**Hand-over after the visit to the regional power networks' joint purchasing office**

Eleven network operators are buying together, by framework tender, a folding camera quadcopter of the 580 class (580 mm from motor to opposite motor). Line crews want to look at insulators and pole tops without calling out a lift truck. They will take 3,000 a year.

What they need:

- Carry their 500 g camera cradle. It hangs on two parallel 8 mm rods, 72 mm apart, and reaches 140 mm below the rods' centre line. It must stay 30 mm clear of flat ground.
- The camera mount's two servos draw up to 2.5 A at 5 V. A stalled servo must not bring the aircraft down.
- Take-off mass with camera: 2,000 g at most. Full thrust: at least 1.8 times take-off weight, for gusts.
- Hover for 0.17 h (10 minutes) without camera, on the packs they already stock: lithium polymer, 11.1 V, 2,200 mAh, 106 x 34 x 23 mm, 185 g, T connector. Crews change packs without tools.
- A low pack must warn the pilot, then bring the aircraft down under power.
- Spinning propellers stay within 800 x 800 mm.
- Stowed, it goes into the vans' locker, 700 x 400 x 320 mm. Propellers may come off with a spanner. Otherwise crews set it up by hand, with no loose parts.
- Land at 1 m/s with the camera on. Dry weather only.
- Depot fitters replace a broken leg, arm or motor with hand tools.

The tender's ceiling is €480 an aircraft without camera, so our factory cost should stay near €240. Lowest compliant bid wins.

We machine, print prototypes, weld, bend sheet and assemble in house. Our regular suppliers cover castings, forgings, rubber, stampings, plastics mouldings, springs, circuit boards, extrusions, composites, headed parts and plating.

---

**What the tender turns into**

- Mass: I budget 1,245 g ready to fly, pack included. The pieces add up to an estimated 1,339 g, still to be weighed; the canopy's wall is 1.2 mm, as 1.5 would add about 15 g. I use the heavier figure: 1,839 g with camera, or 18.0 N.
- Thrust: 1.8 x 18.0 / 4 = 8.1 N per rotor. I size for 9.8 N.
- Arm: 9.8 N x 242 mm = 2.4 N m at its root.
- Camera at 2 g, which full thrust gives at 2,000 g: 2 x 9.81 x 0.5 = 9.8 N on the landing gear.
- Landing at 1 m/s equals a drop of 1 / (2 x 9.81) = 0.05 m.

**Getting 580 mm into a 400 mm locker**

1. *The arms swing in plan.* Motors on a 580 diagonal stand 410 apart. A fixed frame with 46 mm guard rings is 456 wide and misses the locker. Plug-in arms would fit, but they are loose parts with three power contacts each. Each arm therefore turns 45° about a pivot at (±34, ±34), until it lies parallel with the skids. Folded length is 2 x (34 + 242 + 23) = 598.

2. *Friction and clips hold the arms.* An M4 screw passes through both plates and the arm root. Its lock nut flattens a disc spring and is turned back 100°, which leaves 400 N whatever the plates' thickness. With friction at 0.3, two washers of 4.1 effective radius hold 0.3 x 400 x 0.0041 x 2 = 1.0 N m. Clips moulded into the side spacers add about 0.6 N m when open. Together that is 6.5 N at the motor, while the motor's own reaction is 0.19 N m. Clips in the end spacers hold the arms folded. A locking pin would be safer but is one more loose part, unless it is captive. An arm that folds in flight drops the aircraft on whoever is below, so before release each arm needs a captive spring pin that locks it open and is pulled by hand to fold it; its size and seat have to be worked out, and it adds some weight and cost.

**Ten minutes on a 24 Wh pack**

3. *12 x 4.5 inch propellers, driven directly.* Hover is set at 125 W for the budgeted 1,245 g, and the pack holds 11.1 x 2.2 = 24.4 Wh. Ideal hover power rises as diameter falls, so 10 inch needs 125 x 305 / 254 = 150 W and empties the pack in 0.163 h. At 14 inch the discs would overlap the canopy's rear corners in plan, and at 16 inch the outline is 410 + 406 = 816, over the limit. At 12 inch it is 715, with 105 between neighbouring discs.

4. *A 4008 outrunner of 750 rpm/V.* It gives 60 / (2π x 750) = 0.0127 N m/A, so 0.19 N m at 15 A and 0.13 N m lasting. Hover with camera needs 0.19 x 4.5 / 9.8 = 0.09 N m. Dry weather allows an open bell that cools the winding. Two 684 bearings carry the shaft, and a clip under the lower one takes the thrust.

**A frame for the €240 aim**

5. *Phenolic laminate for plates, arm tubes and skids.* Carbon laminate is much stiffer and dearer, and the cost aim settles it. At the root's end the 14 x 12 tube sees 9.8 x 214 / 124 mm³ = 17 MPa. The price is bend: at about 7 GPa the motor rises some 5 mm at full thrust. The same drawings serve carbon, so I insulate the wiring as if the plates conducted.

6. *Two 1.5 plates, 21 apart.* The gap is the 17 mm root plus two 2 mm friction washers. Four moulded spacers set it, locate both plates by pegs and carry the clips. One moulding replaces a post, a stop and a latch.

7. *The motor mount clamps the tube.* Two glass-filled nylon halves close on it with two ear screws and two cross bolts. The lower half includes the motor's seat and guard ring.

**Camera, pack and ground under one plate**

8. *Two landing arches, each one ABS moulding.* Each combines two legs, two eyes for the rods' rubber grommets and a bar under the battery. Separate legs and brackets would need more moulds and screws. The rods run 184 above the ground, so the cradle clears it by 184 - 140 = 44.

9. *The pack slides in lengthways.* Each arch's window is 30 high and the foam pad 2, which leaves 28 for a 23 mm pack. Two hook-and-loop straps hold it.

**Current, compass and shake**

10. *One power board between the plates.* It feeds four 20 A speed controllers through 20 A fuses, for 15 A each. The pack gives 30 x 2.2 = 66 A against 60 A for the motors. One 5 V regulator serves flight board and receiver. Another, of 3 A with its own fuse, serves the servos: their 2.5 A would drag down the first, which gives 1 A. The camera mount's lead comes up between deck and canopy to a four-pole socket on the flight board; the canopy pulls off by hand. The controllers have no low-voltage cut-off. The flight board warns at 3.5 V a cell and lands at 3.3 V.

11. *The flight board floats on foam.* Four blocks give 1.2 N/mm under 25 g, so it swings at √(1200 / 0.025) / 2π = 35 Hz. The rotors turn at 54 Hz or more in hover. The compass sits in the nose, away from the battery's heavy leads.

12. *Motor leads run inside the arms.* They leave each root ahead of its pivot. Their loop above the deck has 25 mm to give, and folding takes 5.

**How each family is made**

- Plates: drilled and routed from sheet. Arm tubes and skids: sawn from tube.
- Spacers, mounts, caps, arches, canopy, propellers: injection moulded. At 3,000 aircraft a year a €9,000 mould adds €3 each in the first year. All need draft, and the spacers and arches need slides.
- Arm roots: sawn from an extruded aluminium profile, then bored and drilled.
- Motor bases, bell caps, flux rings: turned, with the seats that must run true cut in one chucking.
- Shafts: cold headed, rolled, hardened, ground. Canopy posts: turned.
- Grommets and skid tips: pressed rubber. Pads, dampers and insulator: die-cut.
- Circuit boards: made and populated by the board supplier.
- Bought: wound stators, magnets, bearings, controllers, receiver, connectors, pack, fasteners.

**Assembly**

1. Build the motors and balance the bells. Bond roots to tubes, clamp on the mounts, draw the leads through and screw on the motors.
2. Screw insulator, power board and arches to the lower plate. Bond in the skids.
3. Fit the spacers. Lower each arm over its pivot screw, midway between its two clips.
4. Lower the upper plate over pegs and pivot screws, then set the pivot nuts.
5. Fit controllers, flight board and receiver, and plug in.
6. Push on the canopy, strap in the pack, fit the propellers last.

For service, a motor comes off with four screws and three plugs. The landing gear comes off as one unit, by eight screws reached through holes in the upper plate, once the speed controllers are lifted off their tape and the arms swung clear. An arm needs the upper plate lifted.

**Check against the tender**

- 580 class, 800 mm square: met, 580 and 715.
- Locker: met, 598 x 346 x 285 without propellers, in 700 x 400 x 320.
- Rods and ground clearance: met, 72 apart and 44 clear against 30.
- Carrying the camera: to be tested; at 2 g each of the four eyes takes 9.8 / 4 = 2.5 N.
- Take-off mass: to be tested; 1,839 g estimated.
- Thrust: to be tested; 4 x 9.8 / 18.0 = 2.18 times weight.
- Hover 0.17 h: missed at the estimated mass. At 1,339 g the power grows to about 139 W, which takes 139 x 0.17 / 24.4 = 97 % of the pack, and the aircraft must land before that. At the budgeted 1,245 g it would use 125 x 0.17 / 24.4 = 87 % of the pack, so about 95 g must come out before release, and the pins' weight besides. The 125 W is assumed: hover power, and what the pack gives before 3.3 V a cell, have to be measured. The motors, sized for 9.8 N where 8.1 N serves, must be lightened first; what they can give has to be worked out, as smaller motors run hotter and waste more power.
- Set-up by hand: met. An arm swings at 6.5 N at the motor, and only the propellers come off, with their washers and nuts.
- Positive lock of the open arms: missed. 6.5 N at the motor folds an arm, or 4 N if friction falls to 0.18.
- Pack change without tools: met, with two hook-and-loop straps, one plug and 28 mm of height for 23.
- Servo supply: met for current, with 3 A on its own fuse against 2.5 A, and a socket for the servos. Flying on with a stalled servo is to be tested.
- Low-pack warning and landing: to be tested in flight.
- Landing at 1 m/s: to be tested. The thin legs are estimated to yield in a level drop of 0.15 to 0.4 m with camera.
- Arm vibration: to be tested. The phenolic arm is soft, and a carbon one would ring near hover speed. Bells and propellers are balanced for that reason.
- Depot repair: met, with hand tools. The skids are bonded in, so a broken leg takes the whole landing gear, and the controllers need fresh tape.
- Cost: not costed. Phenolic laminate, moulded spacers with built-in latches, one-piece arches and sawn-profile roots serve it. Parts, moulds and labour have to be priced against the €240 before we bid.

The model does not yet include the changes needed before release: it still has no spring pins in the arms, and its motors are not yet lightened.

design.py (build123d, millimetres) builds the pieces and their assembly, and ends with product, the parts list, where each made piece names the folder of its shop programs. Its other words: bodies: what moves as one, the first standing still; joins: how the copies of a body hold; joints: a tree, each at 0 in the pose drawn; flexible: thin and springy; stops: copies that meet at the end of a range; followers: pushed along until they touch; cables: drawn only; order: each copy with the way it comes from, and how far; show: about six seconds of the product at work; limbs: a latch, tab or flap that bends as part of its piece; carries: the load of its use; yearly: how many are made in a year; spec: the ratings, loads, sizes and flows of such a product; drives: what moves each axis; tools: tool points with their payload; balances: it walks, flies, swims or balances. Part 1 of 2:

FILE: design.py
"""Folding camera quadcopter of phenolic laminate, 580 class."""
import functools
import math

from build123d import *


# ---- Layout
DIAGONAL = 580  # motor to motor, arms open
PIVOT = 34  # x and y of the fold pivots
FOLD = 45  # from open to parallel with the skids
ARM_L = DIAGONAL / 2 - PIVOT * math.sqrt(2)  # pivot to motor
# Each arm: side in x, side in y, degrees that it stands folded in from open
ARMS = {"front right": (-1, 1, 14), "front left": (-1, -1, 15), "rear left": (1, -1, 22), "rear right": (1, 1, 16)}
DRAFT = 1  # of the mouldings, degrees

# ---- Centre frame
PLATE_Z, PLATE_T, GAP = 200, 1.5, 21
PLATE_W, PLATE_CORNER, PLATE_R = 144, 20, 4
FLOOR_Z = PLATE_Z + PLATE_T  # top of the lower plate
ARM_Z = FLOOR_Z + GAP / 2
ROOF_Z = FLOOR_Z + GAP  # underside of the upper plate
DECK_Z = ROOF_Z + PLATE_T
M3_CLEAR, M25_CLEAR, PIVOT_HOLE = 3.4, 2.7, 4.1
WINDOW_R, WINDOW_ANGLES, CUT_R = (37, 54), (7, 28), 6  # ring of windows, angles from each axis; wide corners spare the webs at the pivots
HATCH_D, HATCH_W, ACCESS_D = 46, 18, 7  # middle of the upper plate; hatches in the lower one; holes for the driver
SPACER_AT, SPACER_W, SPACER_RAIL, SPACER_RIB = 67, 8, 2.5, 2
SIDE_POST, END_POST = 45, 18  # the spacers' screws, from the middle of each side
PEG = (4, 1.2)  # above and below on each spacer: they set the plates over each other
CLIP_R, CLIP_T, CLIP_BACK, CLIP_REACH = 34.5, {"side": 6, "end": 4.5}, 14.5, 5  # from the pivot; thickness; behind and beyond the tube's axis
CLIP_H, CLIP_BORE, CLIP_MOUTH, CLIP_FLARE = 18.8, 14.05, 12.6, 14.4
JAW_ROOT, JAW_SLOT, JAW_SWING = 12, 1.2, 3  # slots behind the seat let a clip's jaws spring by so many degrees
MIDWAY = 23  # degrees from open at which a tube passes down between its two clips
INSERT_M3, INSERT_M25 = (4, 4), (3.5, 3)  # brass heat-set inserts: hole, length

# ---- Arms
TUBE_D, TUBE_WALL = 14, 1
ROOT_X, ROOT_W, ROOT_H, ROOT_CHAMFER = (-6, 28), 19, 17, 4
ROOT_SEAT, ROOT_BORE, LOCK_X = 12, 14.05, 20  # the tube's shoulder and seat; lock screw
WAY_D, WAY_ANGLE, WAY_L, WAY_SPOT = 8, 135, 8, 10  # the leads' way from that shoulder, past the pivot, to a spot face in the root's side
# One screw passes through both plates and the root. Its lock nut is run down until the disc spring is flat, and turned back 100 degrees: that presses
# the plates on the root with 400 N whatever their thickness, and wear is taken up the same way. At a friction of 0.3 the pivot holds 1.0 N m and the
# open clip 0.6 more, 6.5 N at the motor (4 N at a friction of 0.18), against the 0.19 N m with which the motor turns its arm.
FIBRE = (4.3, 11, (GAP - ROOT_H) / 2)  # friction washer between root and plate
PIVOT_WASHER, DISC, DISC_H = (4.3, 12, 1), (4.2, 12, 0.6), 0.8  # ISO 7093 M4; the disc spring at its working height, 1.0 when free
LEAD_BUSH = (6.4, 9.5, 1, 3)  # rubber, in the way's mouth: bore, flange, its thickness, sleeve
SOCKET_X, SOCKET_W, SOCKET_H, SOCKET_CHAMFER = (-62, -24), 20, 22, 5  # motor mount, from the motor's axis
SOCKET_SPLIT, SOCKET_END, SOCKET_WAY = 0.4, 3, 10  # clamping gap; end wall and its hole
SOCKET_LEAN = 3  # draft of both ends, where the mould shuts steel on steel across the bore
EAR_X, EAR_Y, EAR_D, EAR_H = -52, 13, 8.5, 4.8
BOLT_X, BOLT_SINK, BOLT_HEAD = (-36, -51), 2, 5.2  # cross bolts through mount and tube; they come tight on the tube, which its seat holds round
GUARD_D, GUARD_WALL, GUARD_H, GUARD_R, GUARD_RISE = 46, 3.5, 3.5, 1.5, (-8, 4.5)  # the ring rises toward the socket: from x, by so much
NECK = [(-25, 8), (-13, 17)]  # half outline of the web between socket and ring
NECK_CORES = (3, 3.5, 3.4)  # two pins core that web out from below: diameter, y, depth
HEEL_ANGLE, HEAD_ROOM = 50, 6.5  # toward the socket the seat is as thick as the ring and joins it, so far to each side; pockets for the screws
SEAT_D, SEAT_T, SEAT_RELIEF, SPOKE_W = 31, 2.5, 10, 6
SEAT_Z = GUARD_H - SOCKET_H / 2  # the motor's seat, from the tube's axis
TUBE_L = ARM_L + SOCKET_X[1] - SOCKET_END - ROOT_SEAT

# ---- Motor 4008, 750 rpm/V; heights from its seat
MOTOR_HOLES = [(0, 9.5), (0, -9.5), (12.5, 0), (-12.5, 0)]  # M3 on the standard 19 x 25 cross
BASE_D, BASE_T, NECK_D, BASE_H, BASE_BORE = 31, 4.5, 14, 18.5, 7.5
NOTCH_D, NOTCH_R = 10, 16.5  # four notches between the screws let air in under the winding
BEARING = (4, 9, 4)  # 684: bore, outside, width
STATOR_D, STATOR_BORE, STATOR_Z, STACK, TEETH = 35, 12, 9.5, 8, 12
YOKE_D, TOOTH_W, SHOE_T, SLOT_W, COIL_RISE = 17, 2.4, 1.2, 2, 1.8
MAGNETS, MAGNET_T, MAGNET_L, MAGNET_W, BOND = 14, 1.5, 10, 7, 0.05
CAN_D, CAN_BORE, CAN_Z, MOTOR_H = 42, 39, (8, 20.5), 24
CAP_WEB, CAP_SPIGOT, CAP_BORE, CAP_CHAMFER = 2, 2, 36.6, 1
FINGER_L = 2  # the spigot runs on between the magnets and spaces them
HUB_D, HUB_Z, HUB_FLATS, VENTS, VENT_D, VENT_R = 10, 30.5, (8, 5), 5, 8, 12  # flats for a spanner: across, high
SHAFT_D, SHAFT_Z, COLLAR_D, THREAD_L = 4, (-2.2, 55), 5.5, 13
SHAFT_PRESS, BEARING_PRESS = 0.03, 0.01  # interference on the diameter
SHIM_T, CLIP_GROOVE = 0.5, (3.2, 0.7)  # DIN 6799 3.2
EDGE = 0.3  # lead-ins and broken edges

# ---- Propeller 12 x 4.5 inch, fitted for flight
PROP_D, PROP_PITCH = 305, 114
PROP_HUB_D, PROP_HUB_H, PROP_BORE, BLADE_Z, BLADE_EDGE = 12, 14, 4.03, 8.5, 0.8  # the bore is reamed, to run true on the shaft
BLADE = [(3, 9, 4.4), (14, 10, 4.2), (28, 14, 3.5), (45, 21, 2.8), (65, 26, 2.4), (85, 26, 2.2), (105, 24, 1.9), (125, 20, 1.7), (140, 16, 1.5), (PROP_D / 2, 11, 1.3)]  # radius, width, thickness
BLADE_ROOT = 28  # inside this radius the twist runs out into the hub

# ---- Landing gear; the arch's outline as (y, z)
ARCH_X, ARCH_W, ARCH_WEB, ARCH_FLANGE = 54, 11, 2.4, 2
SKID_Y, SKID_Z, SKID_D, SKID_WALL, SKID_X, EYE_D = 166, 7, 8, 1, (-152, 152), 8.1
ARCH_IN, ARCH_IN_R, ARCH_BAR, BAR_W = 25, 2, (164, 170), 32  # half the window's width, and its corners; the cross bar's underside, top and half width
BAR_RAMP = (3, 1)  # leads a battery over the bar from either side
LEG_OUTER = [(58, PLATE_Z), (127, 140), (168, 22)]
LEG_INNER = [(47, 176), (123.5, 127.5), (163, 22)]
FOOT_W, FOOT_HOLE, ANKLE_R = 14, (16, 2.5), 30
LEG_SLOT, LEG_POCKET = (0.065, 0.24, 3.4), (0.295, 0.62, 1.9)  # from and to, as parts of the leg's length; flange left beside it; the pocket runs on to core the leg out
RAIL_Y, RAIL_Z, RAIL_EYE, RAIL_WALL = 36, 184, 16, 2.5
GROMMET_D, GROMMET_T, GROMMET_BEAD, GROMMET_BORE = 22, 4, 21, 7.8  # grips an 8 mm payload rail, which a hand pushes in
ARCH_SCREWS, ARCH_BOSS = (29.5, 51), (8, 7)  # y of the inserts; their bosses' width and depth
TIP_KNEE, TIP_ANGLE, TIP_L, TIP_R = 14, 35, 33, 20  # upturned tip: knee from the tube's end, angle, leg, bend radius
TIP_HOLLOW = (5, 1)  # in its end: across, deep
TIP_SPIGOT, PLUG_T, PLUG_SQUEEZE = (5.9, 10), 2, 0.5

# ---- Canopy; heights from its rim
CANOPY_Z, CANOPY_T = 223.5, 1.2
RIM_NOSE, RIM_FRONT, RIM_WIDE, RIM_BEND, RIM_REAR, RIM_TAIL = -125, (-73, 75), (54, 93), (88, 81), (110, 57), 118
RIM_R = (45, 8, 25)  # at the nose, the front corners and the flanks
LIP, BROW_R = 5, 12  # upright edge; blend between nose and roof
COVE_R = 1.5  # inside, between lip and flanks, where a knock on the rim would start a crack
VAULT = [(-124, 26, 66, 41), (-71, 44, 77, 52), (-35, 51.5, 86, 66), (0, 55.5, 102, 88), (35, 57, 116, 106), (70, 52, 120, 112), (95, 40, 120, 112), (112.5, 19, 118, 112), (123, -8, 116, 112)]  # x, crown, half axes across and up
NOSE = [(-2, -3), (0, LIP), (7, 15), (22, 26), (44, 38), (67, 48), (107, 62)]  # how far the nose leans back, at what height
NOSE_X, NOSE_BLUNT = -115.5, (0.44, 1.1)  # its point; how its V flattens and its radius grows as it leans back
FLANK, FLANK_R = [(-100, 72.5, 0.2), (60, 95, 1.05), (135, 62, 0.8)], 120  # x, y at the lip, lean
SPINE = [(-60, 41), (-16, 57), (33, 61), (76, 54.5), (109, 23)]  # x, top
SPINE_SECTION = [(4, 1.2), (8, 3.5), (13, 5.4), (20, 7.4)]  # half width, drop from its top: it flares into the roof
GRILLE_X, GRILLE_PITCH, GRILLE_W, GRILLE_L, GRILLE_SLOTS = -66, 4, 2, (46, 19), 6
GRILLE_TIP = (-89, -96, 15)  # triangular vent: base, point, width
POSTS = [(24, 58), (24, -58), (-24, 58), (-30, -58)]  # one stands out of line, so that the canopy fits nose forward only
POST_D, POST_L, POST_STUD, POST_RELIEF, BOSS_D = 6, 18, 6, (2.3, 1.3), 8
POST_BEAD, POST_TIP, POST_NIP = (4.8, 0.7), (2.5, 3), 0.3  # the bead that snaps through a grommet, and its lead-in: across, long; it nips the grommet so much
DECK_GROMMET = (4, 6, 9, 1.5)  # bore, the plate's hole, flanges, their thickness
POST_Z = DECK_Z + DECK_GROMMET[3] + POST_L

# ---- Electrics
BOARD_T, BOARD_HOLE, BOARD_LIFT, BOARD_R = 1.6, 3.2, 3, 4
# Four blocks of soft foam (30 kPa, 1.2 N/mm in all) carry the flight board's 25 g: it swings at 35 Hz upright and 20 Hz sideways, under the rotors' 54 Hz in hover.
FLIGHT_W, DAMPER, DAMPER_R, DAMPER_AT = 57, 10, 1, 23
FLIGHT_Z = DECK_Z + DAMPER
XH_PITCH, XH_ENDS, XH_SECTION, XH_GRIP = 2.5, 4.9, (5.75, 7), 3  # JST XH: length beyond the end poles; depth and height; the plug's grip
MOTOR_SOCKET, RADIO_SOCKET, SUPPLY_SOCKET, COMPASS_SOCKET = (12.5, 24), (24, 0), (-24, -9.5), (-24, 8.5)
SERVO_SOCKET, SERVO_POLES = (24, -13.5), 4  # ground, the servos' 5 V and two pulses; its plug comes on the camera mount's lead
SIGNAL_POLES, SUPPLY_POLES, COMPASS_POLES = 3, 5, 6  # neither supply nor compass plug fits any other socket
COMPASS_X, COMPASS_REACH, COMPASS_W, COMPASS_HOLES, COMPASS_PADS = -58.5, (-44.5, 4.5), 20, 5.5, -9  # in the nose, far from the heavy leads; from its screws: its ends, its lead
COMPASS_Z = DECK_Z + BOARD_LIFT
POWER_SIZE, POWER_CORNER, POWER_HOLES, TONGUE = (60, 50), 5, 21, (10, 16)  # the supply leads are tied to the tongue, clear of the conducting plates
INSULATOR = (60, 54, 0.5)  # between that board and the plate
POWER_Z = FLOOR_Z + INSULATOR[2] + BOARD_LIFT
XT30, XT30_PITCH, XT30_NOSE, XT30_BODY = (10.2, 5.2, 12), 5, 6, 8  # AMASS XT30: the plug's size; the board socket's nose, and its body ahead of the pins
XT30_AT, XT30_HOLE = (9, POWER_SIZE[1] / 2 - XT30_BODY), 1.9  # the middle of a socket's pins, and their holes
NOSE_L, NOSE_WALL, NOSE_GRIP = 5, 0.7, 0.04  # how far the other plugs enter their sockets; the socket's wall; the plug's interference
FEED_AT, FEED_HOLE, SUPPLY_PADS = (22, 4.5), 2.8, (-20, 0)  # pads of the battery's leads, their holes, and the pads of the flight board's lead
ESC, ESC_AT = (28, 12, 6), (32, 47)  # the speed controllers lie on the deck
BULLET, BULLET_PIN, BULLET_GRIP, BULLET_PITCH = (3.5, 8), (2, 6), 0.01, 4.2  # sleeved 2 mm bullet connectors with sprung pins; they pass through the arm one by one
RECEIVER, RECEIVER_X, AERIAL = (36, 20, 10), 68, (1.2, 31)  # the aerial: diameter, a quarter wave at 2.4 GHz
BATTERY, PAD, PAD_SQUEEZE = (106, 34, 23), (90, 28, 2), 0.5  # packs up to 27 thick slide in between pad and bar; the straps draw them into the foam
BATTERY_Z = PLATE_Z - PAD[2] + PAD_SQUEEZE - BATTERY[2]
STRAP_X, STRAP_W, STRAP_T, STRAP_SLOT = 37, 12, 1, 3
FEED_D, TIE_X, TIE = 3.2, 36, (2.5, 1)  # the supply leads, and the cable tie that takes a pull at the plug
T_PLUG, T_PLUG_AT, T_GRIP = (13, 8, 8), (74, -10, 155), 12  # hangs under the rear arch

UP, DOWN = (Align.CENTER, Align.CENTER, Align.MIN), (Align.CENTER, Align.CENTER, Align.MAX)
SIDES = (1, -1)


def slope(degrees):
    return math.tan(math.radians(degrees))


def corners(x, y):
    return [(sx * x, sy * y) for sx in SIDES for sy in SIDES]


def polar(r, degrees):
    return r * math.cos(math.radians(degrees)), r * math.sin(math.radians(degrees))


def half_section(points):
    """The section of a turned piece, from (radius, height) corners."""
    with BuildSketch(Plane.XZ) as section:
        Polygon(*points, align=None)
    return section.sketch


# ---------------------------------------------------------------- Canopy
def stations(points, wall, count):
    """Evenly spaced (x, z) on a curve through the points, moved inward by the wall."""
    curve = Edge.make_spline([Vector(x, z) for x, z in points])
    places = [(curve @ (k / (count - 1)), curve % (k / (count - 1))) for k in range(count)]
    return [(p.X + wall * t.Y, p.Y - wall * t.X) for p, t in places]


def vault(wall):
    """The roof: half ellipses across the body along its crown line."""
    sizes = Edge.make_spline([Vector(x, wide, high) for x, _, wide, high in VAULT])
    with BuildPart() as part:
        for x, z in stations([row[:2] for row in VAULT], wall, 17):
            _, wide, high = sizes.intersect(Plane.YZ.offset(min(max(x, VAULT[0][0] + 1), VAULT[-1][0] - 1))).vertex()
            with BuildSketch(Plane((x, 0, z - high + wall), x_dir=(0, 1, 0), z_dir=(1, 0, 0))):
                with BuildLine():
                    EllipticalCenterArc((0, 0), wide - wall, high - wall, start_angle=0, arc_size=180)
                    Line((wall - wide, 0), (wide - wall, 0))
                make_face()
        loft()
    return part.part


def nose(wall):
    """The V of the bow, which leans back and grows blunter as it rises."""
    half = RIM_FRONT[1]
    with BuildPart() as part:
        for back, z in stations(NOSE, wall, 10):
            run, r = RIM_FRONT[0] - RIM_NOSE - NOSE_BLUNT[0] * back, RIM_R[0] + NOSE_BLUNT[1] * back
            x = NOSE_X + back + wall / 8 - r * (math.hypot(1, run / half) - 1)
            with BuildSketch(Plane.XY.offset(z)) as plan:
                Polygon((x, 0), (x + 2 * run, -2 * half), (x + 300, -2 * half), (x + 300, 2 * half), (x + 2 * run, 2 * half), align=None)
                fillet(plan.vertices().sort_by(Axis.X)[0], r)
        loft()
    return part.part


def flank(wall, side):
    """What is cut away for one slanted flank."""
    with BuildPart() as part:
        for z in (-2, 70):
            line = [(x, side * (y - wall * math.hypot(1, lean) - (z - LIP) * lean)) for x, y, lean in FLANK]
            with BuildSketch(Plane.XY.offset(z)) as plan:
                Polygon(*(line + [(line[-1][0], side * 200), (line[0][0], side * 200)])[::side], align=None)
                fillet(plan.vertices().sort_by_distance((*line[1], 0))[0], FLANK_R)
        loft(ruled=True)
    return part.part


def rim(inward, z):
    """The canopy's plan at a height."""
    flip = lambda p: (p[0], -p[1])
    with BuildSketch(Plane.XY.offset(z)) as plan:
        with BuildLine():
            Polyline(flip(RIM_WIDE), flip(RIM_FRONT), (RIM_NOSE, 0), RIM_FRONT, RIM_WIDE)
            ThreePointArc(RIM_WIDE, RIM_BEND, RIM_REAR)
            ThreePointArc(RIM_REAR, (RIM_TAIL, 0), flip(RIM_REAR))
            ThreePointArc(flip(RIM_REAR), flip(RIM_BEND), flip(RIM_WIDE))
        make_face()
        for corner, r in (((RIM_NOSE, 0), RIM_R[0]), (RIM_FRONT, RIM_R[1]), (RIM_WIDE, RIM_R[2]), (RIM_REAR, RIM_R[2])):
            for spot in {corner, flip(corner)}:
                fillet(plan.vertices().sort_by_distance((*spot, 0))[0], r)
        offset(amount=-inward)
    return plan.sketch


def crease(solid, *bodies):
    """The solid's edges along which the skins of these bodies meet."""
    return [e for e in solid.edges() if all(body.shell().distance_to(e @ 0.5) < 0.01 for body in bodies)]


@functools.cache
def canopy_body(wall):
    """The canopy as a solid; with a wall, the room inside it."""
    low, high = -1 if wall else 0, 80
    roof, bow, flanks = vault(wall), nose(wall), [flank(wall, side) for side in SIDES]
    with BuildPart() as part:
        add(roof)
        add(bow, mode=Mode.INTERSECT)
        split(bisect_by=Plane.XY.offset(low - 0.5))
        fillet([e for e in crease(part.part, roof, bow) if e.center().Z > LIP and e.center().X < 0], BROW_R - wall)
        skirt = loft([rim(wall + 0.1 + z * slope(2 * DRAFT), z) for z in (low, high)], ruled=True, mode=Mode.INTERSECT)
        add(flanks, mode=Mode.SUBTRACT)
        if wall:
            fillet([e for cut in flanks for e in crease(part.part, skirt, cut)], COVE_R)
        path = Edge.make_spline([Vector(x, 0, z) for x, z in stations(SPINE, wall, 9)])
        with BuildSketch(Plane(path @ 0, x_dir=(0, 1, 0), z_dir=path % 0)):
            with BuildLine():
                crest = Spline(*[(-y, -drop) for y, drop in SPINE_SECTION[::-1]], (0, 0), *[(y, -drop) for y, drop in SPINE_SECTION])
                Polyline(crest @ 1, (0, -2 * SPINE_SECTION[-1][1]), crest @ 0)
            make_face()
        sweep(path=path)
    return part.part


@functools.cache
def canopy_vents():
    """Six slots that shorten toward the nose, and the triangle at their tip."""
    with BuildPart() as part:
        with BuildSketch(Plane.XY.offset(12)) as grille:
            with Locations((GRILLE_TIP[0], 0)):
                Polygon((0, GRILLE_TIP[2] / 2), (GRILLE_TIP[1] - GRILLE_TIP[0], 0), (0, -GRILLE_TIP[2] / 2), align=None)
            fillet(grille.vertices(), GRILLE_W / 2)
            for k in range(GRILLE_SLOTS):
                with Locations((GRILLE_X - k * GRILLE_PITCH, 0)):
                    SlotOverall(GRILLE_L[0] + (GRILLE_L[1] - GRILLE_L[0]) * k / (GRILLE_SLOTS - 1), GRILLE_W, rotation=90)
        extrude(amount=40)
    return part.part


@functools.cache
def canopy_bosses():
    """Four hollow bosses for the posts' inserts, from the roof down."""
    with BuildPart() as part:
        with Locations([(x, y, POST_Z - CANOPY_Z) for x, y in POSTS]):
            Cone(BOSS_D / 2, BOSS_D / 2 + 40 * slope(DRAFT), 40, align=UP)
            Cone(INSERT_M3[0] / 2, INSERT_M3[0] / 2 - 40 * slope(DRAFT / 2), 40, align=UP, mode=Mode.SUBTRACT)
            Cylinder(INSERT_M3[0] / 2, INSERT_M3[1], align=UP, mode=Mode.SUBTRACT)
    return part.part


@functools.cache
def canopy_room():
    with BuildPart() as part:
        add(canopy_body(CANOPY_T))
        add(canopy_bosses(), mode=Mode.SUBTRACT)
    return part.part


def make_canopy():
    with BuildPart() as part:
        add(canopy_body(0))
        add(canopy_room(), mode=Mode.SUBTRACT)
        add(canopy_vents(), mode=Mode.SUBTRACT)
    return part.part


def post_outline():
    """From the stud's end to the bead's tip."""
    stud, relief, neck, bead = 3 / 2, POST_RELIEF[0] / 2, DECK_GROMMET[0] / 2, POST_BEAD[0] / 2
    through = POST_L + PLATE_T + 2 * DECK_GROMMET[3] - POST_NIP
    crest = through + 2 * POST_BEAD[1]
    return [(stud - EDGE, -POST_STUD), (stud, EDGE - POST_STUD), (stud, -POST_RELIEF[1]), (relief, -POST_RELIEF[1]), (relief, 0), (POST_D / 2, 0),
            (POST_D / 2, POST_L), (neck, POST_L), (neck, through), (bead, through + POST_BEAD[1]), (bead, crest), (POST_TIP[0] / 2, crest + POST_TIP[1])]


def make_canopy_post():
    """Its M3 stud goes into the canopy and its bead through a grommet in the deck, so the canopy pulls off by hand. Origin on the stud's shoulder."""
    outline = post_outline()
    with BuildPart() as part:
        revolve(half_section([(0, outline[0][1]), *outline, (0, outline[-1][1])]), Axis.Z)
    return part.part


# ---------------------------------------------------------------- Landing gear
def leg_opening(start, end, flange):
    """A curved opening with round ends along the middle of the leg."""
    outer, inner = Edge.make_three_point_arc(*LEG_OUTER), Edge.make_three_point_arc(*LEG_INNER)
    left, right, ends = [], [], []
    for t in (start, (start + end) / 2, end):
        a = outer @ t
        b = inner.closest_points(a)[0]
        across = (a - b).normalized()
        left.append(a - across * flange)
        right.append(b + across * flange)
        ends.append(Vector(across.Y, -across.X) * ((a - b).length / 2 - flange))
    with BuildSketch() as slot:
        with BuildLine():
            ThreePointArc(*right)
            ThreePointArc(right[2], (left[2] + right[2]) / 2 + ends[2], left[2])
            ThreePointArc(*left[::-1])
            ThreePointArc(left[0], (left[0] + right[0]) / 2 - ends[0], right[0])
        make_face()
    return slot.sketch


def sunk(sketch, depth):
    """Drafted pockets of that outline in the arch's underside, as it lies in the mould."""
    with BuildPart() as part:
        for face in sketch.faces():
            face = Pos(0, 0, -ARCH_W / 2) * (face if face.normal_at().Z > 0 else -face)
            extrude(face, amount=depth, taper=DRAFT)
    return part.part


def make_arch():
    """Both legs, the rail eyes and the cross bar in one moulding, drawn lying flat: x across, y up from the floor, parted on z = 0."""
    foot = [(SKID_Y + FOOT_W / 2, SKID_Z), (SKID_Y, 0), (SKID_Y - FOOT_W / 2, SKID_Z)]
    rib, bar_z, groove = ARCH_FLANGE, sum(ARCH_BAR) / 2, ARCH_BAR[1] - ARCH_BAR[0] - 2 * ARCH_FLANGE
    with BuildSketch() as pockets:
        Polygon((ARCH_IN + rib, PLATE_Z - rib), (ARCH_IN + rib, RAIL_Z), (RAIL_Y, RAIL_Z - 6), (LEG_INNER[0][0], LEG_INNER[0][1] + rib), (65, LEG_INNER[0][1] - 4), (65, PLATE_Z - 7), (LEG_OUTER[0][0], PLATE_Z - rib), align=None)
        with Locations((RAIL_Y, RAIL_Z)):
            Circle(RAIL_EYE / 2 + RAIL_WALL, mode=Mode.SUBTRACT)
        add(leg_opening(*LEG_SLOT[:2], LEG_SLOT[2] - rib), mode=Mode.SUBTRACT)
        offset(amount=-0.8)
        offset(amount=0.8)
        add(leg_opening(*LEG_POCKET))
        mirror(about=Plane.YZ)
        with BuildLine():  # the bar's groove turns up into each corner
            turn, top = ARCH_IN + rib + groove / 2 + 0.3, LEG_INNER[0][1] - 1
            FilletPolyline((-turn, top), (-turn, bar_z), (turn, bar_z), (turn, top), radius=2 * groove)
            offset(amount=groove / 2)
        make_face()
    with BuildSketch() as slots:
        add(leg_opening(*LEG_SLOT))
        with Locations((SKID_Y, FOOT_HOLE[0])):
            Circle(FOOT_HOLE[1] / 2)
        mirror(about=Plane.YZ)
    with BuildPart() as part:
        with BuildSketch() as half:
            with BuildLine():
                Polyline(LEG_INNER[0], (BAR_W + 2, ARCH_BAR[1] + rib), (BAR_W - 1, ARCH_BAR[0]), (0, ARCH_BAR[0]), (0, ARCH_BAR[1]), (ARCH_IN, ARCH_BAR[1]), (ARCH_IN, PLATE_Z), LEG_OUTER[0])
                ThreePointArc(*LEG_OUTER)
                Line(LEG_OUTER[2], foot[0])
                ThreePointArc(*foot)
                Line(foot[2], LEG_INNER[2])
                ThreePointArc(*LEG_INNER)
            make_face()
            for corner, r in (((ARCH_IN, ARCH_BAR[1]), ARCH_IN_R), (LEG_OUTER[2], ANKLE_R), (LEG_INNER[2], ANKLE_R)):
                fillet(half.vertices().sort_by_distance((*corner, 0))[0], r)
            mirror(about=Plane.YZ)
        extrude(amount=ARCH_W / 2)
        draft([f for f in part.faces() if abs(f.normal_at().Z) < 0.5], Plane.XY, DRAFT)
        mirror(about=Plane.XY, mode=Mode.REPLACE)
        add(sunk(pockets.sketch, (ARCH_W - ARCH_WEB) / 2), mode=Mode.SUBTRACT)
        add(sunk(slots.sketch, ARCH_W / 2), mode=Mode.SUBTRACT)
        with BuildSketch(Plane.YZ):
            Polygon((ARCH_BAR[1] - BAR_RAMP[1], -ARCH_W / 2), (ARCH_BAR[1], -ARCH_W / 2), (ARCH_BAR[1], BAR_RAMP[0] - ARCH_W / 2), align=None)
        extrude(amount=ARCH_IN - ARCH_IN_R - 1, both=True, mode=Mode.SUBTRACT)
        mirror(about=Plane.XY)
        with Locations([(side * y, PLATE_Z - 1) for y in ARCH_SCREWS for side in SIDES]):
            Cylinder(ARCH_BOSS[0] / 2, ARCH_BOSS[1] - 1, rotation=(90, 0, 0), align=UP)
        add(arch_pins(), mode=Mode.SUBTRACT)
        for y, z, d in ((RAIL_Y, RAIL_Z, RAIL_EYE), (SKID_Y, SKID_Z, EYE_D)):
            with Locations([(side * y, z) for side in SIDES]):
                for turn in (0, 180):
                    Cone(d / 2, d / 2 + ARCH_W * slope(DRAFT / 2), ARCH_W, rotation=(0, turn, 0), align=UP, mode=Mode.SUBTRACT)
    return part.part


def arch_pins():
    """The holes for the arch's inserts."""
    with BuildPart() as part:
        with Locations([(side * y, PLATE_Z) for y in ARCH_SCREWS for side in SIDES]):
            Cylinder(INSERT_M3[0] / 2, ARCH_BOSS[1] - 1.5, rotation=(90, 0, 0), align=UP)
    return part.part


def grommet_outline():
    half, bore, waist = ARCH_W / 2, GROMMET_BORE / 2, RAIL_EYE / 2
    return [(bore, half + GROMMET_T - 1), (bore + 1, half + GROMMET_T), (GROMMET_D / 2 - 1, half + GROMMET_T), (GROMMET_D / 2, half + GROMMET_T - 1), (GROMMET_D / 2, half), (waist, half),
            (waist, -half), (GROMMET_BEAD / 2, -half), (GROMMET_BEAD / 2, -half - 1), (waist - 1, -half - GROMMET_T), (bore + 1, -half - GROMMET_T), (bore, 1 - half - GROMMET_T)]


def make_grommet():
    """A broad flange outside, and a lead-in bead that snaps through the eye; the rail enters from either end."""
    with BuildPart() as part:
        revolve(half_section(grommet_outline()), Axis.Z)
    return part.part


def make_skid():
    with BuildPart() as part:
        with BuildSketch(Plane.YZ):
            Circle(SKID_D / 2)
            Circle(SKID_D / 2 - SKID_WALL, mode=Mode.SUBTRACT)
        extrude(amount=SKID_X[1] - SKID_X[0])
    return part.part


TIP_WAY = Vector(-math.cos(math.radians(TIP_ANGLE)), 0, math.sin(math.radians(TIP_ANGLE)))


def make_skid_tip():
    """A hard rubber bumper; origin on the shoulder that meets the tube's end."""
    knee = Vector(-TIP_KNEE, 0, 0)
    with BuildPart() as part:
        with BuildLine():
            FilletPolyline((0, 0, 0), knee, knee + TIP_WAY * TIP_L, radius=TIP_R)
        with BuildSketch(Plane.YZ):
            Circle(SKID_D / 2)
        sweep()
        fillet(part.faces().filter_by(GeomType.PLANE).sort_by(Axis.X)[0].edges(), 1)
        with Locations(Plane(knee + TIP_WAY * TIP_L, z_dir=TIP_WAY)):
            Cone(TIP_HOLLOW[0] / 4, TIP_HOLLOW[0] / 2, TIP_HOLLOW[1], align=DOWN, mode=Mode.SUBTRACT)
        Cylinder(TIP_SPIGOT[0] / 2, TIP_SPIGOT[1], rotation=(0, 90, 0), align=UP)
        chamfer(part.faces().sort_by(Axis.X)[-1].edges(), EDGE)
    return part.part


# ---------------------------------------------------------------- Centre frame
SIDE_SCREWS, END_SCREWS = corners(SIDE_POST, SPACER_AT), corners(SPACER_AT, END_POST)
ARCH_HOLES = [p for y in ARCH_SCREWS for p in corners(ARCH_X, y)]
POWER_SCREWS, COMPASS_SCREWS = corners(POWER_HOLES, POWER_HOLES), [(COMPASS_X, side * COMPASS_HOLES) for side in SIDES]
PILOTS = corners(PIVOT, PIVOT) + [polar(SPACER_AT, turn) for turn in range(0, 360, 90)]  # the pivots' screws and the spacers' pegs
# Holes of each plate, by diameter; the arches' screws are reached from above
LOWER_HOLES = {M3_CLEAR: SIDE_SCREWS + END_SCREWS + ARCH_HOLES + POWER_SCREWS, PIVOT_HOLE: PILOTS}
UPPER_HOLES = {M3_CLEAR: SIDE_SCREWS + END_SCREWS + COMPASS_SCREWS, PIVOT_HOLE: PILOTS, DECK_GROMMET[1]: POSTS, ACCESS_D: ARCH_HOLES}


def plate_outline():
    with BuildSketch() as plan:
        Rectangle(PLATE_W, PLATE_W)
        chamfer(plan.vertices(), PLATE_CORNER)
        fillet(plan.vertices(), PLATE_R)
    return plan.sketch


def windows(axes):
    """Two ring windows beside each of these directions."""
    middle, half = sum(WINDOW_ANGLES) / 2, (WINDOW_ANGLES[1] - WINDOW_ANGLES[0]) / 2
    with BuildSketch() as plan:
        for turn in [axis + side * middle for axis in axes for side in SIDES]:
            with BuildLine():
                for r in WINDOW_R:
                    CenterArc((0, 0), r, turn - half, 2 * half)
                for side in SIDES:
                    Line(*[polar(r, turn + side * half) for r in WINDOW_R])
            make_face()
        fillet(plan.vertices(), CUT_R)
    return plan.sketch


def lower_openings():
    with BuildSketch() as plan:
        add(windows((90, 270)))
        with Locations([(side * STRAP_X, 0) for side in SIDES]):
            RectangleRounded(HATCH_W, HATCH_W, CUT_R)
        with Locations(corners(STRAP_X, (BATTERY[1] + STRAP_SLOT) / 2)):
            SlotCenterToCenter(STRAP_W + 1, STRAP_SLOT)
    return plan.sketch


def upper_openings():
    with BuildSketch() as plan:
        add(windows((0, 90, 180, 270)))
        Circle(HATCH_D / 2)
    return plan.sketch


def plate(openings, holes):
    with BuildPart() as part:
        with BuildSketch():
            add(plate_outline())
            add(openings, mode=Mode.SUBTRACT)
            for d, places in holes.items():
                with Locations(places):
                    Circle(d / 2, mode=Mode.SUBTRACT)
        extrude(amount=PLATE_T)
    return part.part


def make_lower_plate():
    return plate(lower_openings(), LOWER_HOLES)


def make_upper_plate():
    return plate(upper_openings(), UPPER_HOLES)


def clip_plane(kind, side):
    """Where a spacer's clip grips the tube: z along the arm, x toward the clip's mouth. Spacers are drawn on the -y side, z = 0 at the arms' axes."""
    turn = math.radians(FOLD if kind == "side" else 0)
    along, mouth = Vector(side * math.sin(turn), -math.cos(turn)), Vector(side * math.cos(turn), math.sin(turn))
    return Plane(Vector(side * PIVOT, -PIVOT) + along * CLIP_R, x_dir=mouth, z_dir=along)


def clip_throat():
    """The tube's seat, the barbs that hold it, and the flared lead-in."""
    barb = math.sqrt(CLIP_BORE ** 2 - CLIP_MOUTH ** 2) / 2
    with BuildSketch() as throat:
        Circle(CLIP_BORE / 2)
        Polygon((0, -CLIP_MOUTH / 2), (barb + 0.5, -CLIP_MOUTH / 2), (CLIP_REACH, -CLIP_FLARE / 2), (CLIP_REACH + 1, -CLIP_FLARE / 2),
                (CLIP_REACH + 1, CLIP_FLARE / 2), (CLIP_REACH, CLIP_FLARE / 2), (barb + 0.5, CLIP_MOUTH / 2), (0, CLIP_MOUTH / 2), align=None)
        with Locations([(-JAW_ROOT / 2, side * (CLIP_BORE - JAW_SLOT) / 2) for side in SIDES]):
            SlotOverall(JAW_ROOT, JAW_SLOT)
    return throat.sketch


def spacer_post(kind):
    return SIDE_POST if kind == "side" else END_POST


def spacer_blank(kind):
    """The spacer as the two mould halves form it, before its slides."""
    post = spacer_post(kind)
    with BuildPart() as part:
        with BuildSketch():
            with Locations((0, -SPACER_AT)):
                SlotCenterToCenter(2 * post, SPACER_W)
        extrude(amount=GAP / 2, taper=DRAFT / 2)
        with BuildSketch():
            for side in SIDES:
                clip = clip_plane(kind, side)
                points = [tuple(clip.from_local_coords((u, 0, w * CLIP_T[kind] / 2)))[:2] for u, w in ((-CLIP_BACK, 1), (CLIP_REACH, 1), (CLIP_REACH, -1), (-CLIP_BACK, -1))]
                Polygon(*(points + [(side * post, points[3][1]), (side * post, points[0][1])])[::side], align=None)
        extrude(amount=CLIP_H / 2, taper=DRAFT / 2)
        with Locations((0, -SPACER_AT, GAP / 2)):
            Cylinder(PEG[0] / 2, PEG[1], align=UP)
        chamfer(part.edges().group_by(Axis.Z)[-1], EDGE)
        with Locations([(side * post, -SPACER_AT, GAP / 2) for side in SIDES]):
            Cone(INSERT_M3[0] / 2 - INSERT_M3[1] * slope(DRAFT / 2), INSERT_M3[0] / 2, INSERT_M3[1], align=DOWN, mode=Mode.SUBTRACT)
            Cone(M3_CLEAR / 2 - GAP / 2 * slope(DRAFT / 2), M3_CLEAR / 2, GAP / 2, align=DOWN, mode=Mode.SUBTRACT)
        mirror(about=Plane.XY)
    return part.part


def spacer_window(kind, side):
    """The slide that opens one window, from outside; it draws along the arm, as the clip's does."""
    post, clip = spacer_post(kind), clip_plane(kind, side)
    wall, past_post = SPACER_W / 2 + 0.2, clip.x_dir.rotate(Axis.Z, side * DRAFT)
    wide = post - SPACER_RIB / 2 - (0 if kind == "side" else wall)
    with BuildPart() as part:
        with BuildSketch(Plane((0, -SPACER_AT - SPACER_W / 2, 0), x_dir=(1, 0, 0), z_dir=(0, 1, 0))):
            with Locations((side * (wide + SPACER_RIB) / 2, 0)):
                RectangleRounded(wide, GAP - 2 * SPACER_RAIL, 1)
        extrude(amount=SPACER_W + 0.5, taper=DRAFT)
        if kind == "side":  # the outer end slants with the slide
            split(bisect_by=Plane(Vector(side * post, -SPACER_AT) - past_post * wall, z_dir=past_post), keep=Keep.BOTTOM)
    return part.part


def clip_core(kind, side):
    """The slide that forms one clip's throat, from outside."""
    with BuildPart() as part:
        extrude(clip_plane(kind, side) * clip_throat(), amount=CLIP_T[kind] / 2 + 1, both=True)
    return part.part


def spacer(kind):
    with BuildPart() as part:
        add(spacer_blank(kind))
        for side in SIDES:
            add(spacer_window(kind, side), mode=Mode.SUBTRACT)
            add(clip_core(kind, side), mode=Mode.SUBTRACT)
    return part.part


def make_side_spacer():
    """Its clips latch two arms open."""
    return spacer("side")


def make_end_spacer():
    """Its clips latch two arms folded."""
    return spacer("end")


# ---------------------------------------------------------------- Arms
def root_outline():
    """The section of the roots' profile, as (y, z)."""
    w, h, c = ROOT_W / 2, ROOT_H / 2, ROOT_CHAMFER
    return [(w, h - c), (w - c, h), (c - w, h), (-w, h - c), (-w, c - h), (c - w, -h), (w - c, -h), (w, c - h)]


WAY = Plane((ROOT_SEAT, 0, 0), x_dir=(0, 0, 1), z_dir=polar(1, WAY_ANGLE)).offset(WAY_L)  # the spot face, z pointing out of it


def make_arm_root():
    """Origin on the pivot, x along the arm; it is turned over for an arm of the other hand."""
    with BuildPart() as part:
        with BuildSketch(Plane.YZ.offset(ROOT_X[0])):
            Polygon(*root_outline(), align=None)
        extrude(amount=ROOT_X[1] - ROOT_X[0])
        with Locations(Plane.YZ.offset(ROOT_X[1])):
            CounterSinkHole(ROOT_BORE / 2, ROOT_BORE / 2 + EDGE, ROOT_X[1] - ROOT_SEAT, 90)
        with Locations(WAY):
            Cylinder(WAY_SPOT / 2, ROOT_W, align=UP, mode=Mode.SUBTRACT)
            Cylinder(WAY_D / 2, WAY_L + WAY_D / 2, align=DOWN, mode=Mode.SUBTRACT)
        Cylinder(PIVOT_HOLE / 2, ROOT_H, mode=Mode.SUBTRACT)
        with Locations((LOCK_X, 0, 0)):
            Cylinder(2.5 / 2, ROOT_W, rotation=(90, 0, 0), align=UP, mode=Mode.SUBTRACT)  # M2.5
    return part.part


def make_arm_tube():
    """Origin at the root's shoulder."""
    with BuildPart() as part:
        with BuildSketch(Plane.YZ):
            Circle(TUBE_D / 2)
            Circle(TUBE_D / 2 - TUBE_WALL, mode=Mode.SUBTRACT)
        extrude(amount=TUBE_L)
        with Locations([(ARM_L + x - ROOT_SEAT, 0, 0) for x in BOLT_X]):
            Cylinder(M25_CLEAR / 2, 2 * TUBE_D, mode=Mode.SUBTRACT)
        with Locations((LOCK_X - ROOT_SEAT, 0, 0)):
            Cylinder(M25_CLEAR / 2, TUBE_D, rotation=(90, 0, 0), align=UP, mode=Mode.SUBTRACT)
    return part.part


def socket_half(up, lean):
    """Half of the mount's eight-sided socket with its two ears, above (1) or below (-1) the tube's axis; lean: the draft of its outer end."""
    w, h, c, z0 = SOCKET_W / 2, SOCKET_H / 2, SOCKET_CHAMFER, SOCKET_SPLIT / 2
    side, (x0, x1) = w - (h - c) * slope(DRAFT), SOCKET_X
    with BuildPart() as part:
        with BuildSketch(Plane.YZ.offset(x0)):
            Polygon(*[(y, up * z) for y, z in ((w, z0), (side, h - c), (w - c, h), (c - w, h), (-side, h - c), (-w, z0))], align=None)
        extrude(amount=x1 - x0 + 2, dir=(1, 0, 0))
        with BuildSketch(Plane.XZ):
            Polygon((x0, up * z0), (x1, up * z0), (x1 - h * slope(lean), up * h), (x0 + h * slope(SOCKET_LEAN), up * h), align=None)
        extrude(amount=SOCKET_W, both=True, mode=Mode.INTERSECT)
        with BuildSketch(Plane((0, 0, up * z0), x_dir=(1, 0, 0), z_dir=(0, 0, up))):
            with Locations((EAR_X, 0)):
                SlotCenterToCenter(2 * EAR_Y, EAR_D, rotation=90)
        extrude(amount=EAR_H, taper=DRAFT)
    return part.part


def socket_bore():
    """The tube's seat, and the way for the leads through the end wall."""
    with BuildPart() as part:
        with Locations(Plane.YZ.offset(SOCKET_X[1] - SOCKET_END)):
            Cylinder(TUBE_D / 2, SOCKET_X[1] - SOCKET_X[0], align=DOWN)
            Cylinder(SOCKET_WAY / 2, SOCKET_END + 2 * GUARD_WALL, align=UP)
    return part.part


EARS = [(EAR_X, side * EAR_Y) for side in SIDES]


def mount_blank():
    """The motor mount without the tube's seat and the through holes."""
    bottom, inner = -SOCKET_H / 2, GUARD_D / 2 - GUARD_WALL
    lean, rise = GUARD_H * slope(2 * DRAFT), GUARD_RISE[1]
    with BuildPart() as part:
        revolve(half_section([(0, bottom), (GUARD_D / 2 - lean, bottom), (GUARD_D / 2, SEAT_Z), (GUARD_D / 2 - lean, SEAT_Z + rise), (0, SEAT_Z + rise)]), Axis.Z)
        fillet(part.faces().sort_by(Axis.Z)[0].edges(), GUARD_R)
        for z, back in ((bottom, lean), (SEAT_Z, 0), (SEAT_Z + rise, lean)):  # the web from the socket to the ring
            with BuildSketch(Plane.XY.offset(z)):
                Polygon(*[(x + back, side * (y - back)) for side in SIDES for x, y in NECK[::-side]], align=None)
        loft(ruled=True)
        revolve(half_section([(0, bottom), (inner + lean, bottom), (inner, SEAT_Z), (inner + lean, SEAT_Z + rise), (0, SEAT_Z + rise)]), Axis.Z, mode=Mode.SUBTRACT)
        with BuildSketch(Plane.XZ):
            Polygon((GUARD_D, SEAT_Z), (GUARD_D, 0), (NECK[0][0] - 1, 0), (NECK[0][0] - 1, SEAT_Z + rise - 0.2), (GUARD_RISE[0], SEAT_Z), align=None)
        extrude(amount=GUARD_D, both=True, mode=Mode.SUBTRACT)
        with BuildSketch(Plane.XY.offset(SEAT_Z)):
            Circle(SEAT_D / 2)
            for turn in (0, 90):
                Rectangle(2 * inner + 1, SPOKE_W, rotation=turn)
            Circle(SEAT_RELIEF / 2, mode=Mode.SUBTRACT)
        extrude(amount=-SEAT_T)
        with BuildSketch(Plane.XY.offset(SEAT_Z)):  # the heel
            Polygon((0, 0), polar(2 * GUARD_D, 180 - HEEL_ANGLE), polar(2 * GUARD_D, 180 + HEEL_ANGLE), align=None)
            Circle(inner + 0.5, mode=Mode.INTERSECT)
            Circle(SEAT_RELIEF / 2, mode=Mode.SUBTRACT)
        extrude(amount=-GUARD_H, taper=DRAFT)
        with Locations([(x, y, SEAT_Z - SEAT_T) for x, y in MOTOR_HOLES]):
            Cylinder(HEAD_ROOM / 2, GUARD_H, align=DOWN, mode=Mode.SUBTRACT)
        add(socket_half(-1, -SOCKET_LEAN))
        with Locations([(SOCKET_X[1] + 0.5, side * NECK_CORES[1], bottom) for side in SIDES]):
            Cone(NECK_CORES[0] / 2, NECK_CORES[0] / 2 - NECK_CORES[2] * slope(DRAFT), NECK_CORES[2], align=UP, mode=Mode.SUBTRACT)
        with Locations([(x, 0, bottom + BOLT_SINK) for x in BOLT_X]):
            Cylinder(BOLT_HEAD / 2, BOLT_SINK, align=DOWN, mode=Mode.SUBTRACT)
        with Locations([(x, y, -SOCKET_SPLIT / 2 - EAR_H) for x, y in EARS]):
            Cylinder(INSERT_M25[0] / 2, INSERT_M25[1], align=UP, mode=Mode.SUBTRACT)
    return part.part


def make_motor_mount():
    """The lower half of the socket, the motor's seat and the guard ring; origin where the axes of tube and motor cross."""
    with BuildPart() as part:
        add(mount_blank())
        add(socket_bore(), mode=Mode.SUBTRACT)
        with Locations([(x, 0) for x in BOLT_X] + EARS):
            Cylinder(M25_CLEAR / 2, SOCKET_H, mode=Mode.SUBTRACT)
        with Locations(MOTOR_HOLES):
            Cylinder(M3_CLEAR / 2, SOCKET_H, mode=Mode.SUBTRACT)
    return part.part


def cap_blank():
    with BuildPart() as part:
        add(socket_half(1, SOCKET_LEAN))
        with Locations([(x, 0, SOCKET_H / 2) for x in BOLT_X]):
            Cylinder(INSERT_M25[0] / 2, INSERT_M25[1], align=DOWN, mode=Mode.SUBTRACT)
    return part.part


def make_mount_cap():
    with BuildPart() as part:
        add(cap_blank())
        add(socket_bore(), mode=Mode.SUBTRACT)
        with Locations([(x, 0) for x in BOLT_X] + EARS):
            Cylinder(M25_CLEAR / 2, SOCKET_H, mode=Mode.SUBTRACT)
    return part.part


# ---------------------------------------------------------------- Motors; every piece has its origin on the motor's seat
NOTCHES = [polar(NOTCH_R, turn) for turn in range(45, 360, 90)]
MAGNET_TOP = CAN_Z[1] - CAP_SPIGOT


def make_motor_base():
    seat, width = (BEARING[1] - BEARING_PRESS) / 2, BEARING[2]
    with BuildPart() as part:
        revolve(half_section([(seat + EDGE, 0), (BASE_D / 2 - EDGE, 0), (BASE_D / 2, EDGE), (BASE_D / 2, BASE_T - CAP_CHAMFER), (BASE_D / 2 - CAP_CHAMFER, BASE_T), (NECK_D / 2, BASE_T), (NECK_D / 2, STATOR_Z),
                              (STATOR_BORE / 2 - BOND / 2, STATOR_Z), (STATOR_BORE / 2 - BOND / 2, BASE_H - EDGE), (STATOR_BORE / 2 - BOND / 2 - EDGE, BASE_H), (seat + EDGE, BASE_H), (seat, BASE_H - EDGE),
                              (seat, BASE_H - width), (BASE_BORE / 2, BASE_H - width), (BASE_BORE / 2, width), (seat, width), (seat, EDGE)]), Axis.Z)
        with Locations(MOTOR_HOLES):
            Cylinder(3 / 2, BASE_T, align=UP, mode=Mode.SUBTRACT)  # M3
        with Locations(NOTCHES):
            Cylinder(NOTCH_D / 2, BASE_T, align=UP, mode=Mode.SUBTRACT)
    return part.part

def make_bell_cap():
    # With ring and magnets on, it is spun and trimmed with epoxy putty to balance grade G6.3
    r, under, low = CAN_D / 2, MOTOR_H - CAP_WEB, MAGNET_TOP - FINGER_L
    spigot, bore = (CAN_BORE - BOND) / 2, (SHAFT_D - SHAFT_PRESS) / 2
    with BuildPart() as part:
        revolve(half_section([(bore, under), (CAP_BORE / 2, under), (CAP_BORE / 2, low), (spigot - EDGE, low), (spigot, low + EDGE), (spigot, CAN_Z[1]), (r - EDGE, CAN_Z[1]), (r, CAN_Z[1] + EDGE), (r, MOTOR_H - CAP_CHAMFER),
                              (r - CAP_CHAMFER, MOTOR_H), (HUB_D / 2, MOTOR_H), (HUB_D / 2, HUB_Z - EDGE), (HUB_D / 2 - EDGE, HUB_Z), (bore, HUB_Z)]), Axis.Z)
        with PolarLocations(VENT_R, VENTS):
            Cylinder(VENT_D / 2, MOTOR_H, align=UP, mode=Mode.SUBTRACT)
        with Locations((0, 0, low)), PolarLocations(CAP_BORE / 2, MAGNETS):
            Box(MAGNET_W, MAGNET_W + 2 * BOND, FINGER_L, align=UP, mode=Mode.SUBTRACT)
        with Locations([(0, side * (HUB_FLATS[0] + HUB_D) / 2, HUB_Z) for side in SIDES]):
            Box(HUB_D, HUB_D, HUB_FLATS[1], align=DOWN, mode=Mode.SUBTRACT)
    return part.part


def make_flux_ring():
    with BuildPart() as part:
        with Locations((0, 0, CAN_Z[0])):
            Cylinder(CAN_D / 2, CAN_Z[1] - CAN_Z[0], align=UP)
            Cylinder(CAN_BORE / 2, CAN_Z[1] - CAN_Z[0], align=UP, mode=Mode.SUBTRACT)
        chamfer(part.edges().filter_by(GeomType.CIRCLE).group_by(Axis.Z)[-1], EDGE)
    return part.part


GROOVE_Z = (-SHIM_T - CLIP_GROOVE[1], -SHIM_T)
COLLAR_Z = (BASE_H, MOTOR_H - CAP_WEB)


def make_motor_shaft():
    """The collar rests on the upper bearing and carries the bell; M4 at the top."""
    r, groove, (low, high) = SHAFT_D / 2, CLIP_GROOVE[0] / 2, SHAFT_Z
    with BuildPart() as part:
        revolve(half_section([(0, low), (r - EDGE, low), (r, low + EDGE), (r, GROOVE_Z[0]), (groove, GROOVE_Z[0]), (groove, GROOVE_Z[1]), (r, GROOVE_Z[1]), (r, COLLAR_Z[0]), (COLLAR_D / 2, COLLAR_Z[0]),
                              (COLLAR_D / 2, COLLAR_Z[1]), (r, COLLAR_Z[1]), (r, high - 0.5), (r - 0.5, high), (0, high)]), Axis.Z)
    return part.part


def blade_tilt(r):
    """The slope of the blade's underside at a radius: true pitch, run out to flat in the hub."""
    return PROP_PITCH / (2 * math.pi * max(r, BLADE_ROOT)) * min(max(r - BLADE[0][0], 0) / (BLADE_ROOT - BLADE[0][0]), 1)


def blade_rows():
    """(radius, width, thickness, slope) at even steps."""
    shape = Edge.make_spline([Vector(row) for row in BLADE])
    return [(p.X, p.Y, p.Z, blade_tilt(p.X)) for p in (shape @ (k / 14) for k in range(15))]


@functools.cache
def make_propeller_ccw():
    # The heavier blade is scraped until the propeller balances on a mandrel
    with BuildPart() as part:
        for r, width, thick, tilt in blade_rows():
            lead, trail, crest = [(y, BLADE_Z + y * tilt) for y in (width / 2, -width / 2, width / 8)]
            with BuildSketch(Plane.YZ.offset(r)):
                with BuildLine():
                    Polyline((trail[0], trail[1] + BLADE_EDGE), trail, lead, (lead[0], lead[1] + BLADE_EDGE))
                    Spline((lead[0], lead[1] + BLADE_EDGE), (crest[0], crest[1] + thick), (trail[0], trail[1] + BLADE_EDGE))
                make_face()
        blade = loft()
        add(blade.rotate(Axis.Z, 180))
        waist, r = BLADE_Z + BLADE_EDGE / 2, PROP_HUB_D / 2
        revolve(half_section([(0, 0), (r - waist * slope(DRAFT), 0), (r, waist), (r - (PROP_HUB_H - waist) * slope(DRAFT), PROP_HUB_H), (0, PROP_HUB_H)]), Axis.Z)
        Cylinder(PROP_BORE / 2, PROP_HUB_H, align=UP, mode=Mode.SUBTRACT)
    return part.part


def make_propeller_cw():
    with BuildPart() as part:
        add(make_propeller_ccw())
        mirror(about=Plane.XZ, mode=Mode.REPLACE)
    return part.part


# ---------------------------------------------------------------- Boards and pads
TIE_HOLES = [(TIE_X, side * (FEED_D + TIE[1] / 2)) for side in SIDES]


def make_flight_board():
    with BuildPart() as part:
        with BuildSketch():
            RectangleRounded(FLIGHT_W, FLIGHT_W, BOARD_R)
        extrude(amount=BOARD_T)
    return part.part


def make_compass_board():
    """Origin between its screws."""
    with BuildPart() as part:
        with BuildSketch():
            with Locations((sum(COMPASS_REACH) / 2, 0)):
                RectangleRounded(COMPASS_REACH[1] - COMPASS_REACH[0], COMPASS_W, BOARD_R)
            with GridLocations(0, 2 * COMPASS_HOLES, 1, 2):
                Circle(BOARD_HOLE / 2, mode=Mode.SUBTRACT)
        extrude(amount=BOARD_T)
    return part.part


def make_power_board():
    with BuildPart() as part:
        with BuildSketch() as plan:
            Rectangle(*POWER_SIZE)
            chamfer(plan.vertices(), POWER_CORNER)
            with Locations(((POWER_SIZE[0] + TONGUE[0]) / 2, 0)):
                Rectangle(*TONGUE)
            fillet(plan.vertices(), BOARD_R / 2)
            with Locations(POWER_SCREWS + TIE_HOLES):
                Circle(BOARD_HOLE / 2, mode=Mode.SUBTRACT)
            with Locations([(FEED_AT[0], side * FEED_AT[1]) for side in SIDES]):
                Circle(FEED_HOLE / 2, mode=Mode.SUBTRACT)
            with Locations(corners(*XT30_AT)), GridLocations(XT30_PITCH, 0, 2, 1):
                Circle(XT30_HOLE / 2, mode=Mode.SUBTRACT)
        extrude(amount=BOARD_T)
    return part.part


def make_board_insulator():
    with BuildPart() as part:
        with BuildSketch():
            RectangleRounded(*INSULATOR[:2], PLATE_R)
            with Locations(POWER_SCREWS):
                Circle(M3_CLEAR / 2, mode=Mode.SUBTRACT)
        extrude(amount=INSULATOR[2])
    return part.part


def make_damper():
    with BuildPart() as part:
        with BuildSketch():
            RectangleRounded(DAMPER, DAMPER, DAMPER_R)
        extrude(amount=DAMPER)
    return part.part


def make_battery_pad():
    with BuildPart() as part:
        with BuildSketch():
            RectangleRounded(*PAD[:2], PLATE_R)
        extrude(amount=PAD[2])
    return part.part


# ---------------------------------------------------------------- Bought parts
BUTTON = {4: (7.6, 2.2, 2.5), 3: (5.7, 1.65, 2), 2.5: (4.7, 1.4, 1.5)}  # ISO 7380: head, its height, key
NUT_M3, NUT_M4 = (5.5, 2.4, 4), (7, 3.2, 5)  # ISO 10511: across flats, hexagon, height
WASHER_M4, SPACER_M3 = (4.3, 9, 0.8), (3.2, 6)


@functools.cache
def make_screw(d, length):
    head, high, key = BUTTON[d]
    with BuildPart() as part:
        with BuildSketch(Plane.XZ):
            with BuildLine():
                Polyline((0.2 * head, high), (0, high), (0, -length), (0.38 * d, -length), (d / 2, 0.12 * d - length), (d / 2, 0), (head / 2, 0), (head / 2, 0.15 * high))
                RadiusArc((head / 2, 0.15 * high), (0.2 * head, high), -0.55 * head)
            make_face()
        revolve(axis=Axis.Z)
        with BuildSketch(Plane.XY.offset(high)):
            RegularPolygon(key / 2, 6, major_radius=False)
        extrude(amount=-0.65 * high, mode=Mode.SUBTRACT)
    return part.part


@functools.cache
def make_ring(bore, outside, height, z=0):
    """A washer, sleeve, insert or bearing ring."""
    with BuildPart() as part:
        with Locations((0, 0, z)):
            Cylinder(outside / 2, height, align=UP)
            Cylinder(bore / 2, height, align=UP, mode=Mode.SUBTRACT)
    return part.part


def make_nut(d, flats, height, collar):
    with BuildPart() as part:
        with BuildSketch():
            RegularPolygon(flats / 2, 6, major_radius=False)
        extrude(amount=height)
        revolve(half_section([(0, 0), (flats / 2, 0), (0.6 * flats, 0.4), (0.6 * flats, height - 0.4), (flats / 2, height), (0, height)]), Axis.Z, mode=Mode.INTERSECT)
        Cylinder(0.47 * flats, collar, align=UP)
        fillet(part.edges().group_by(Axis.Z)[-1], d / 5)
        Cylinder(d / 2, collar, align=UP, mode=Mode.SUBTRACT)
    return part.part


def make_disc_spring():
    """Origin at half its height, the outer edge down."""
    bore, outside, thick = DISC
    with BuildPart() as part:
        revolve(half_section([(outside / 2, -DISC_H / 2), (outside / 2, thick - DISC_H / 2), (bore / 2, DISC_H / 2), (bore / 2, DISC_H / 2 - thick)]), Axis.Z)
    return part.part


def make_lead_bush():
    bore, flange, thick, sleeve = LEAD_BUSH
    with BuildPart() as part:
        Cylinder(flange / 2, thick, align=UP)
        Cylinder((WAY_D + PLUG_SQUEEZE) / 2, sleeve, align=DOWN)
        Cylinder(bore / 2, 2 * sleeve, mode=Mode.SUBTRACT)
    return part.part


def make_deck_grommet():
    """Origin in the middle of the plate."""
    bore, hole, flange, thick = DECK_GROMMET
    with BuildPart() as part:
        Cylinder(flange / 2, PLATE_T + 2 * thick)
        fillet(part.edges().filter_by(GeomType.CIRCLE), thick / 2)
        add(make_ring(hole, flange, PLATE_T, -PLATE_T / 2), mode=Mode.SUBTRACT)
        Cylinder(bore / 2, PLATE_T + 2 * thick, mode=Mode.SUBTRACT)
    return part.part


def make_e_clip():
    with BuildPart() as part:
        with BuildSketch():
            Circle(7 / 2)
            Circle(CLIP_GROOVE[0] / 2, mode=Mode.SUBTRACT)
            Polygon((0, -1.2), (3.5, -1.9), (3.5, 1.9), (0, 1.2), align=None, mode=Mode.SUBTRACT)
        extrude(amount=0.6)
    return part.part


def make_stator():
    with BuildPart() as part:
        with BuildSketch(Plane.XY.offset(STATOR_Z)):
            Circle(STATOR_D / 2)
            Circle(STATOR_D / 2 - SHOE_T, mode=Mode.SUBTRACT)
            with PolarLocations(STATOR_D / 2, TEETH, 180 / TEETH):
                Rectangle(4 * SHOE_T, SLOT_W, mode=Mode.SUBTRACT)
            Circle(YOKE_D / 2)
            with PolarLocations(STATOR_D / 4, TEETH):
                Rectangle(STATOR_D / 2 - SHOE_T, TOOTH_W)
            Circle(STATOR_BORE / 2, mode=Mode.SUBTRACT)
        extrude(amount=STACK)
    return part.part


LEAD_X, LEAD_Z, LEAD_PITCH = -15, 5.8, 2  # where the three phases leave the winding, clear of the turning ring


def make_winding():
    """Twelve coils, the ring of their connections, and the lead-out."""
    inner, outer, low = YOKE_D / 2 + 0.3, STATOR_D / 2 - SHOE_T - 0.7, STATOR_Z - COIL_RISE
    with BuildPart() as coil:
        for r in (inner, outer):
            with BuildSketch(Plane.YZ.offset(r)):
                with Locations((0, STATOR_Z + STACK / 2)):
                    RectangleRounded(2 * r * slope(180 / TEETH) - 0.5, STACK + 2 * COIL_RISE, COIL_RISE)
        loft(ruled=True)
        with Locations((0, 0, STATOR_Z)):
            Box(STATOR_D, TOOTH_W, STACK, align=UP, mode=Mode.SUBTRACT)
    with BuildPart() as part:
        with PolarLocations(0, TEETH):
            add(coil.part)
        add(make_ring(2 * inner - 1, 2 * inner + 2, 1.2, low - 0.6))
        with Locations((LEAD_X, 0, LEAD_Z)):
            Box(-LEAD_X - inner, 3 * LEAD_PITCH + 0.6, 2.4, align=(Align.MIN, Align.CENTER, Align.CENTER))
        with Locations((-inner, 0, LEAD_Z)):
            Box(2, 2 * LEAD_PITCH, low - LEAD_Z, align=(Align.MAX, Align.CENTER, Align.MIN))
    return part.part


def make_magnet():
    with BuildPart() as part:
        with BuildSketch(Plane.XY.offset(MAGNET_TOP)):
            Circle(CAN_BORE / 2 - BOND)
            Circle(CAN_BORE / 2 - BOND - MAGNET_T, mode=Mode.SUBTRACT)
            Rectangle(CAN_D, MAGNET_W, align=(Align.MIN, Align.CENTER), mode=Mode.INTERSECT)
        extrude(amount=-MAGNET_L)
    return part.part
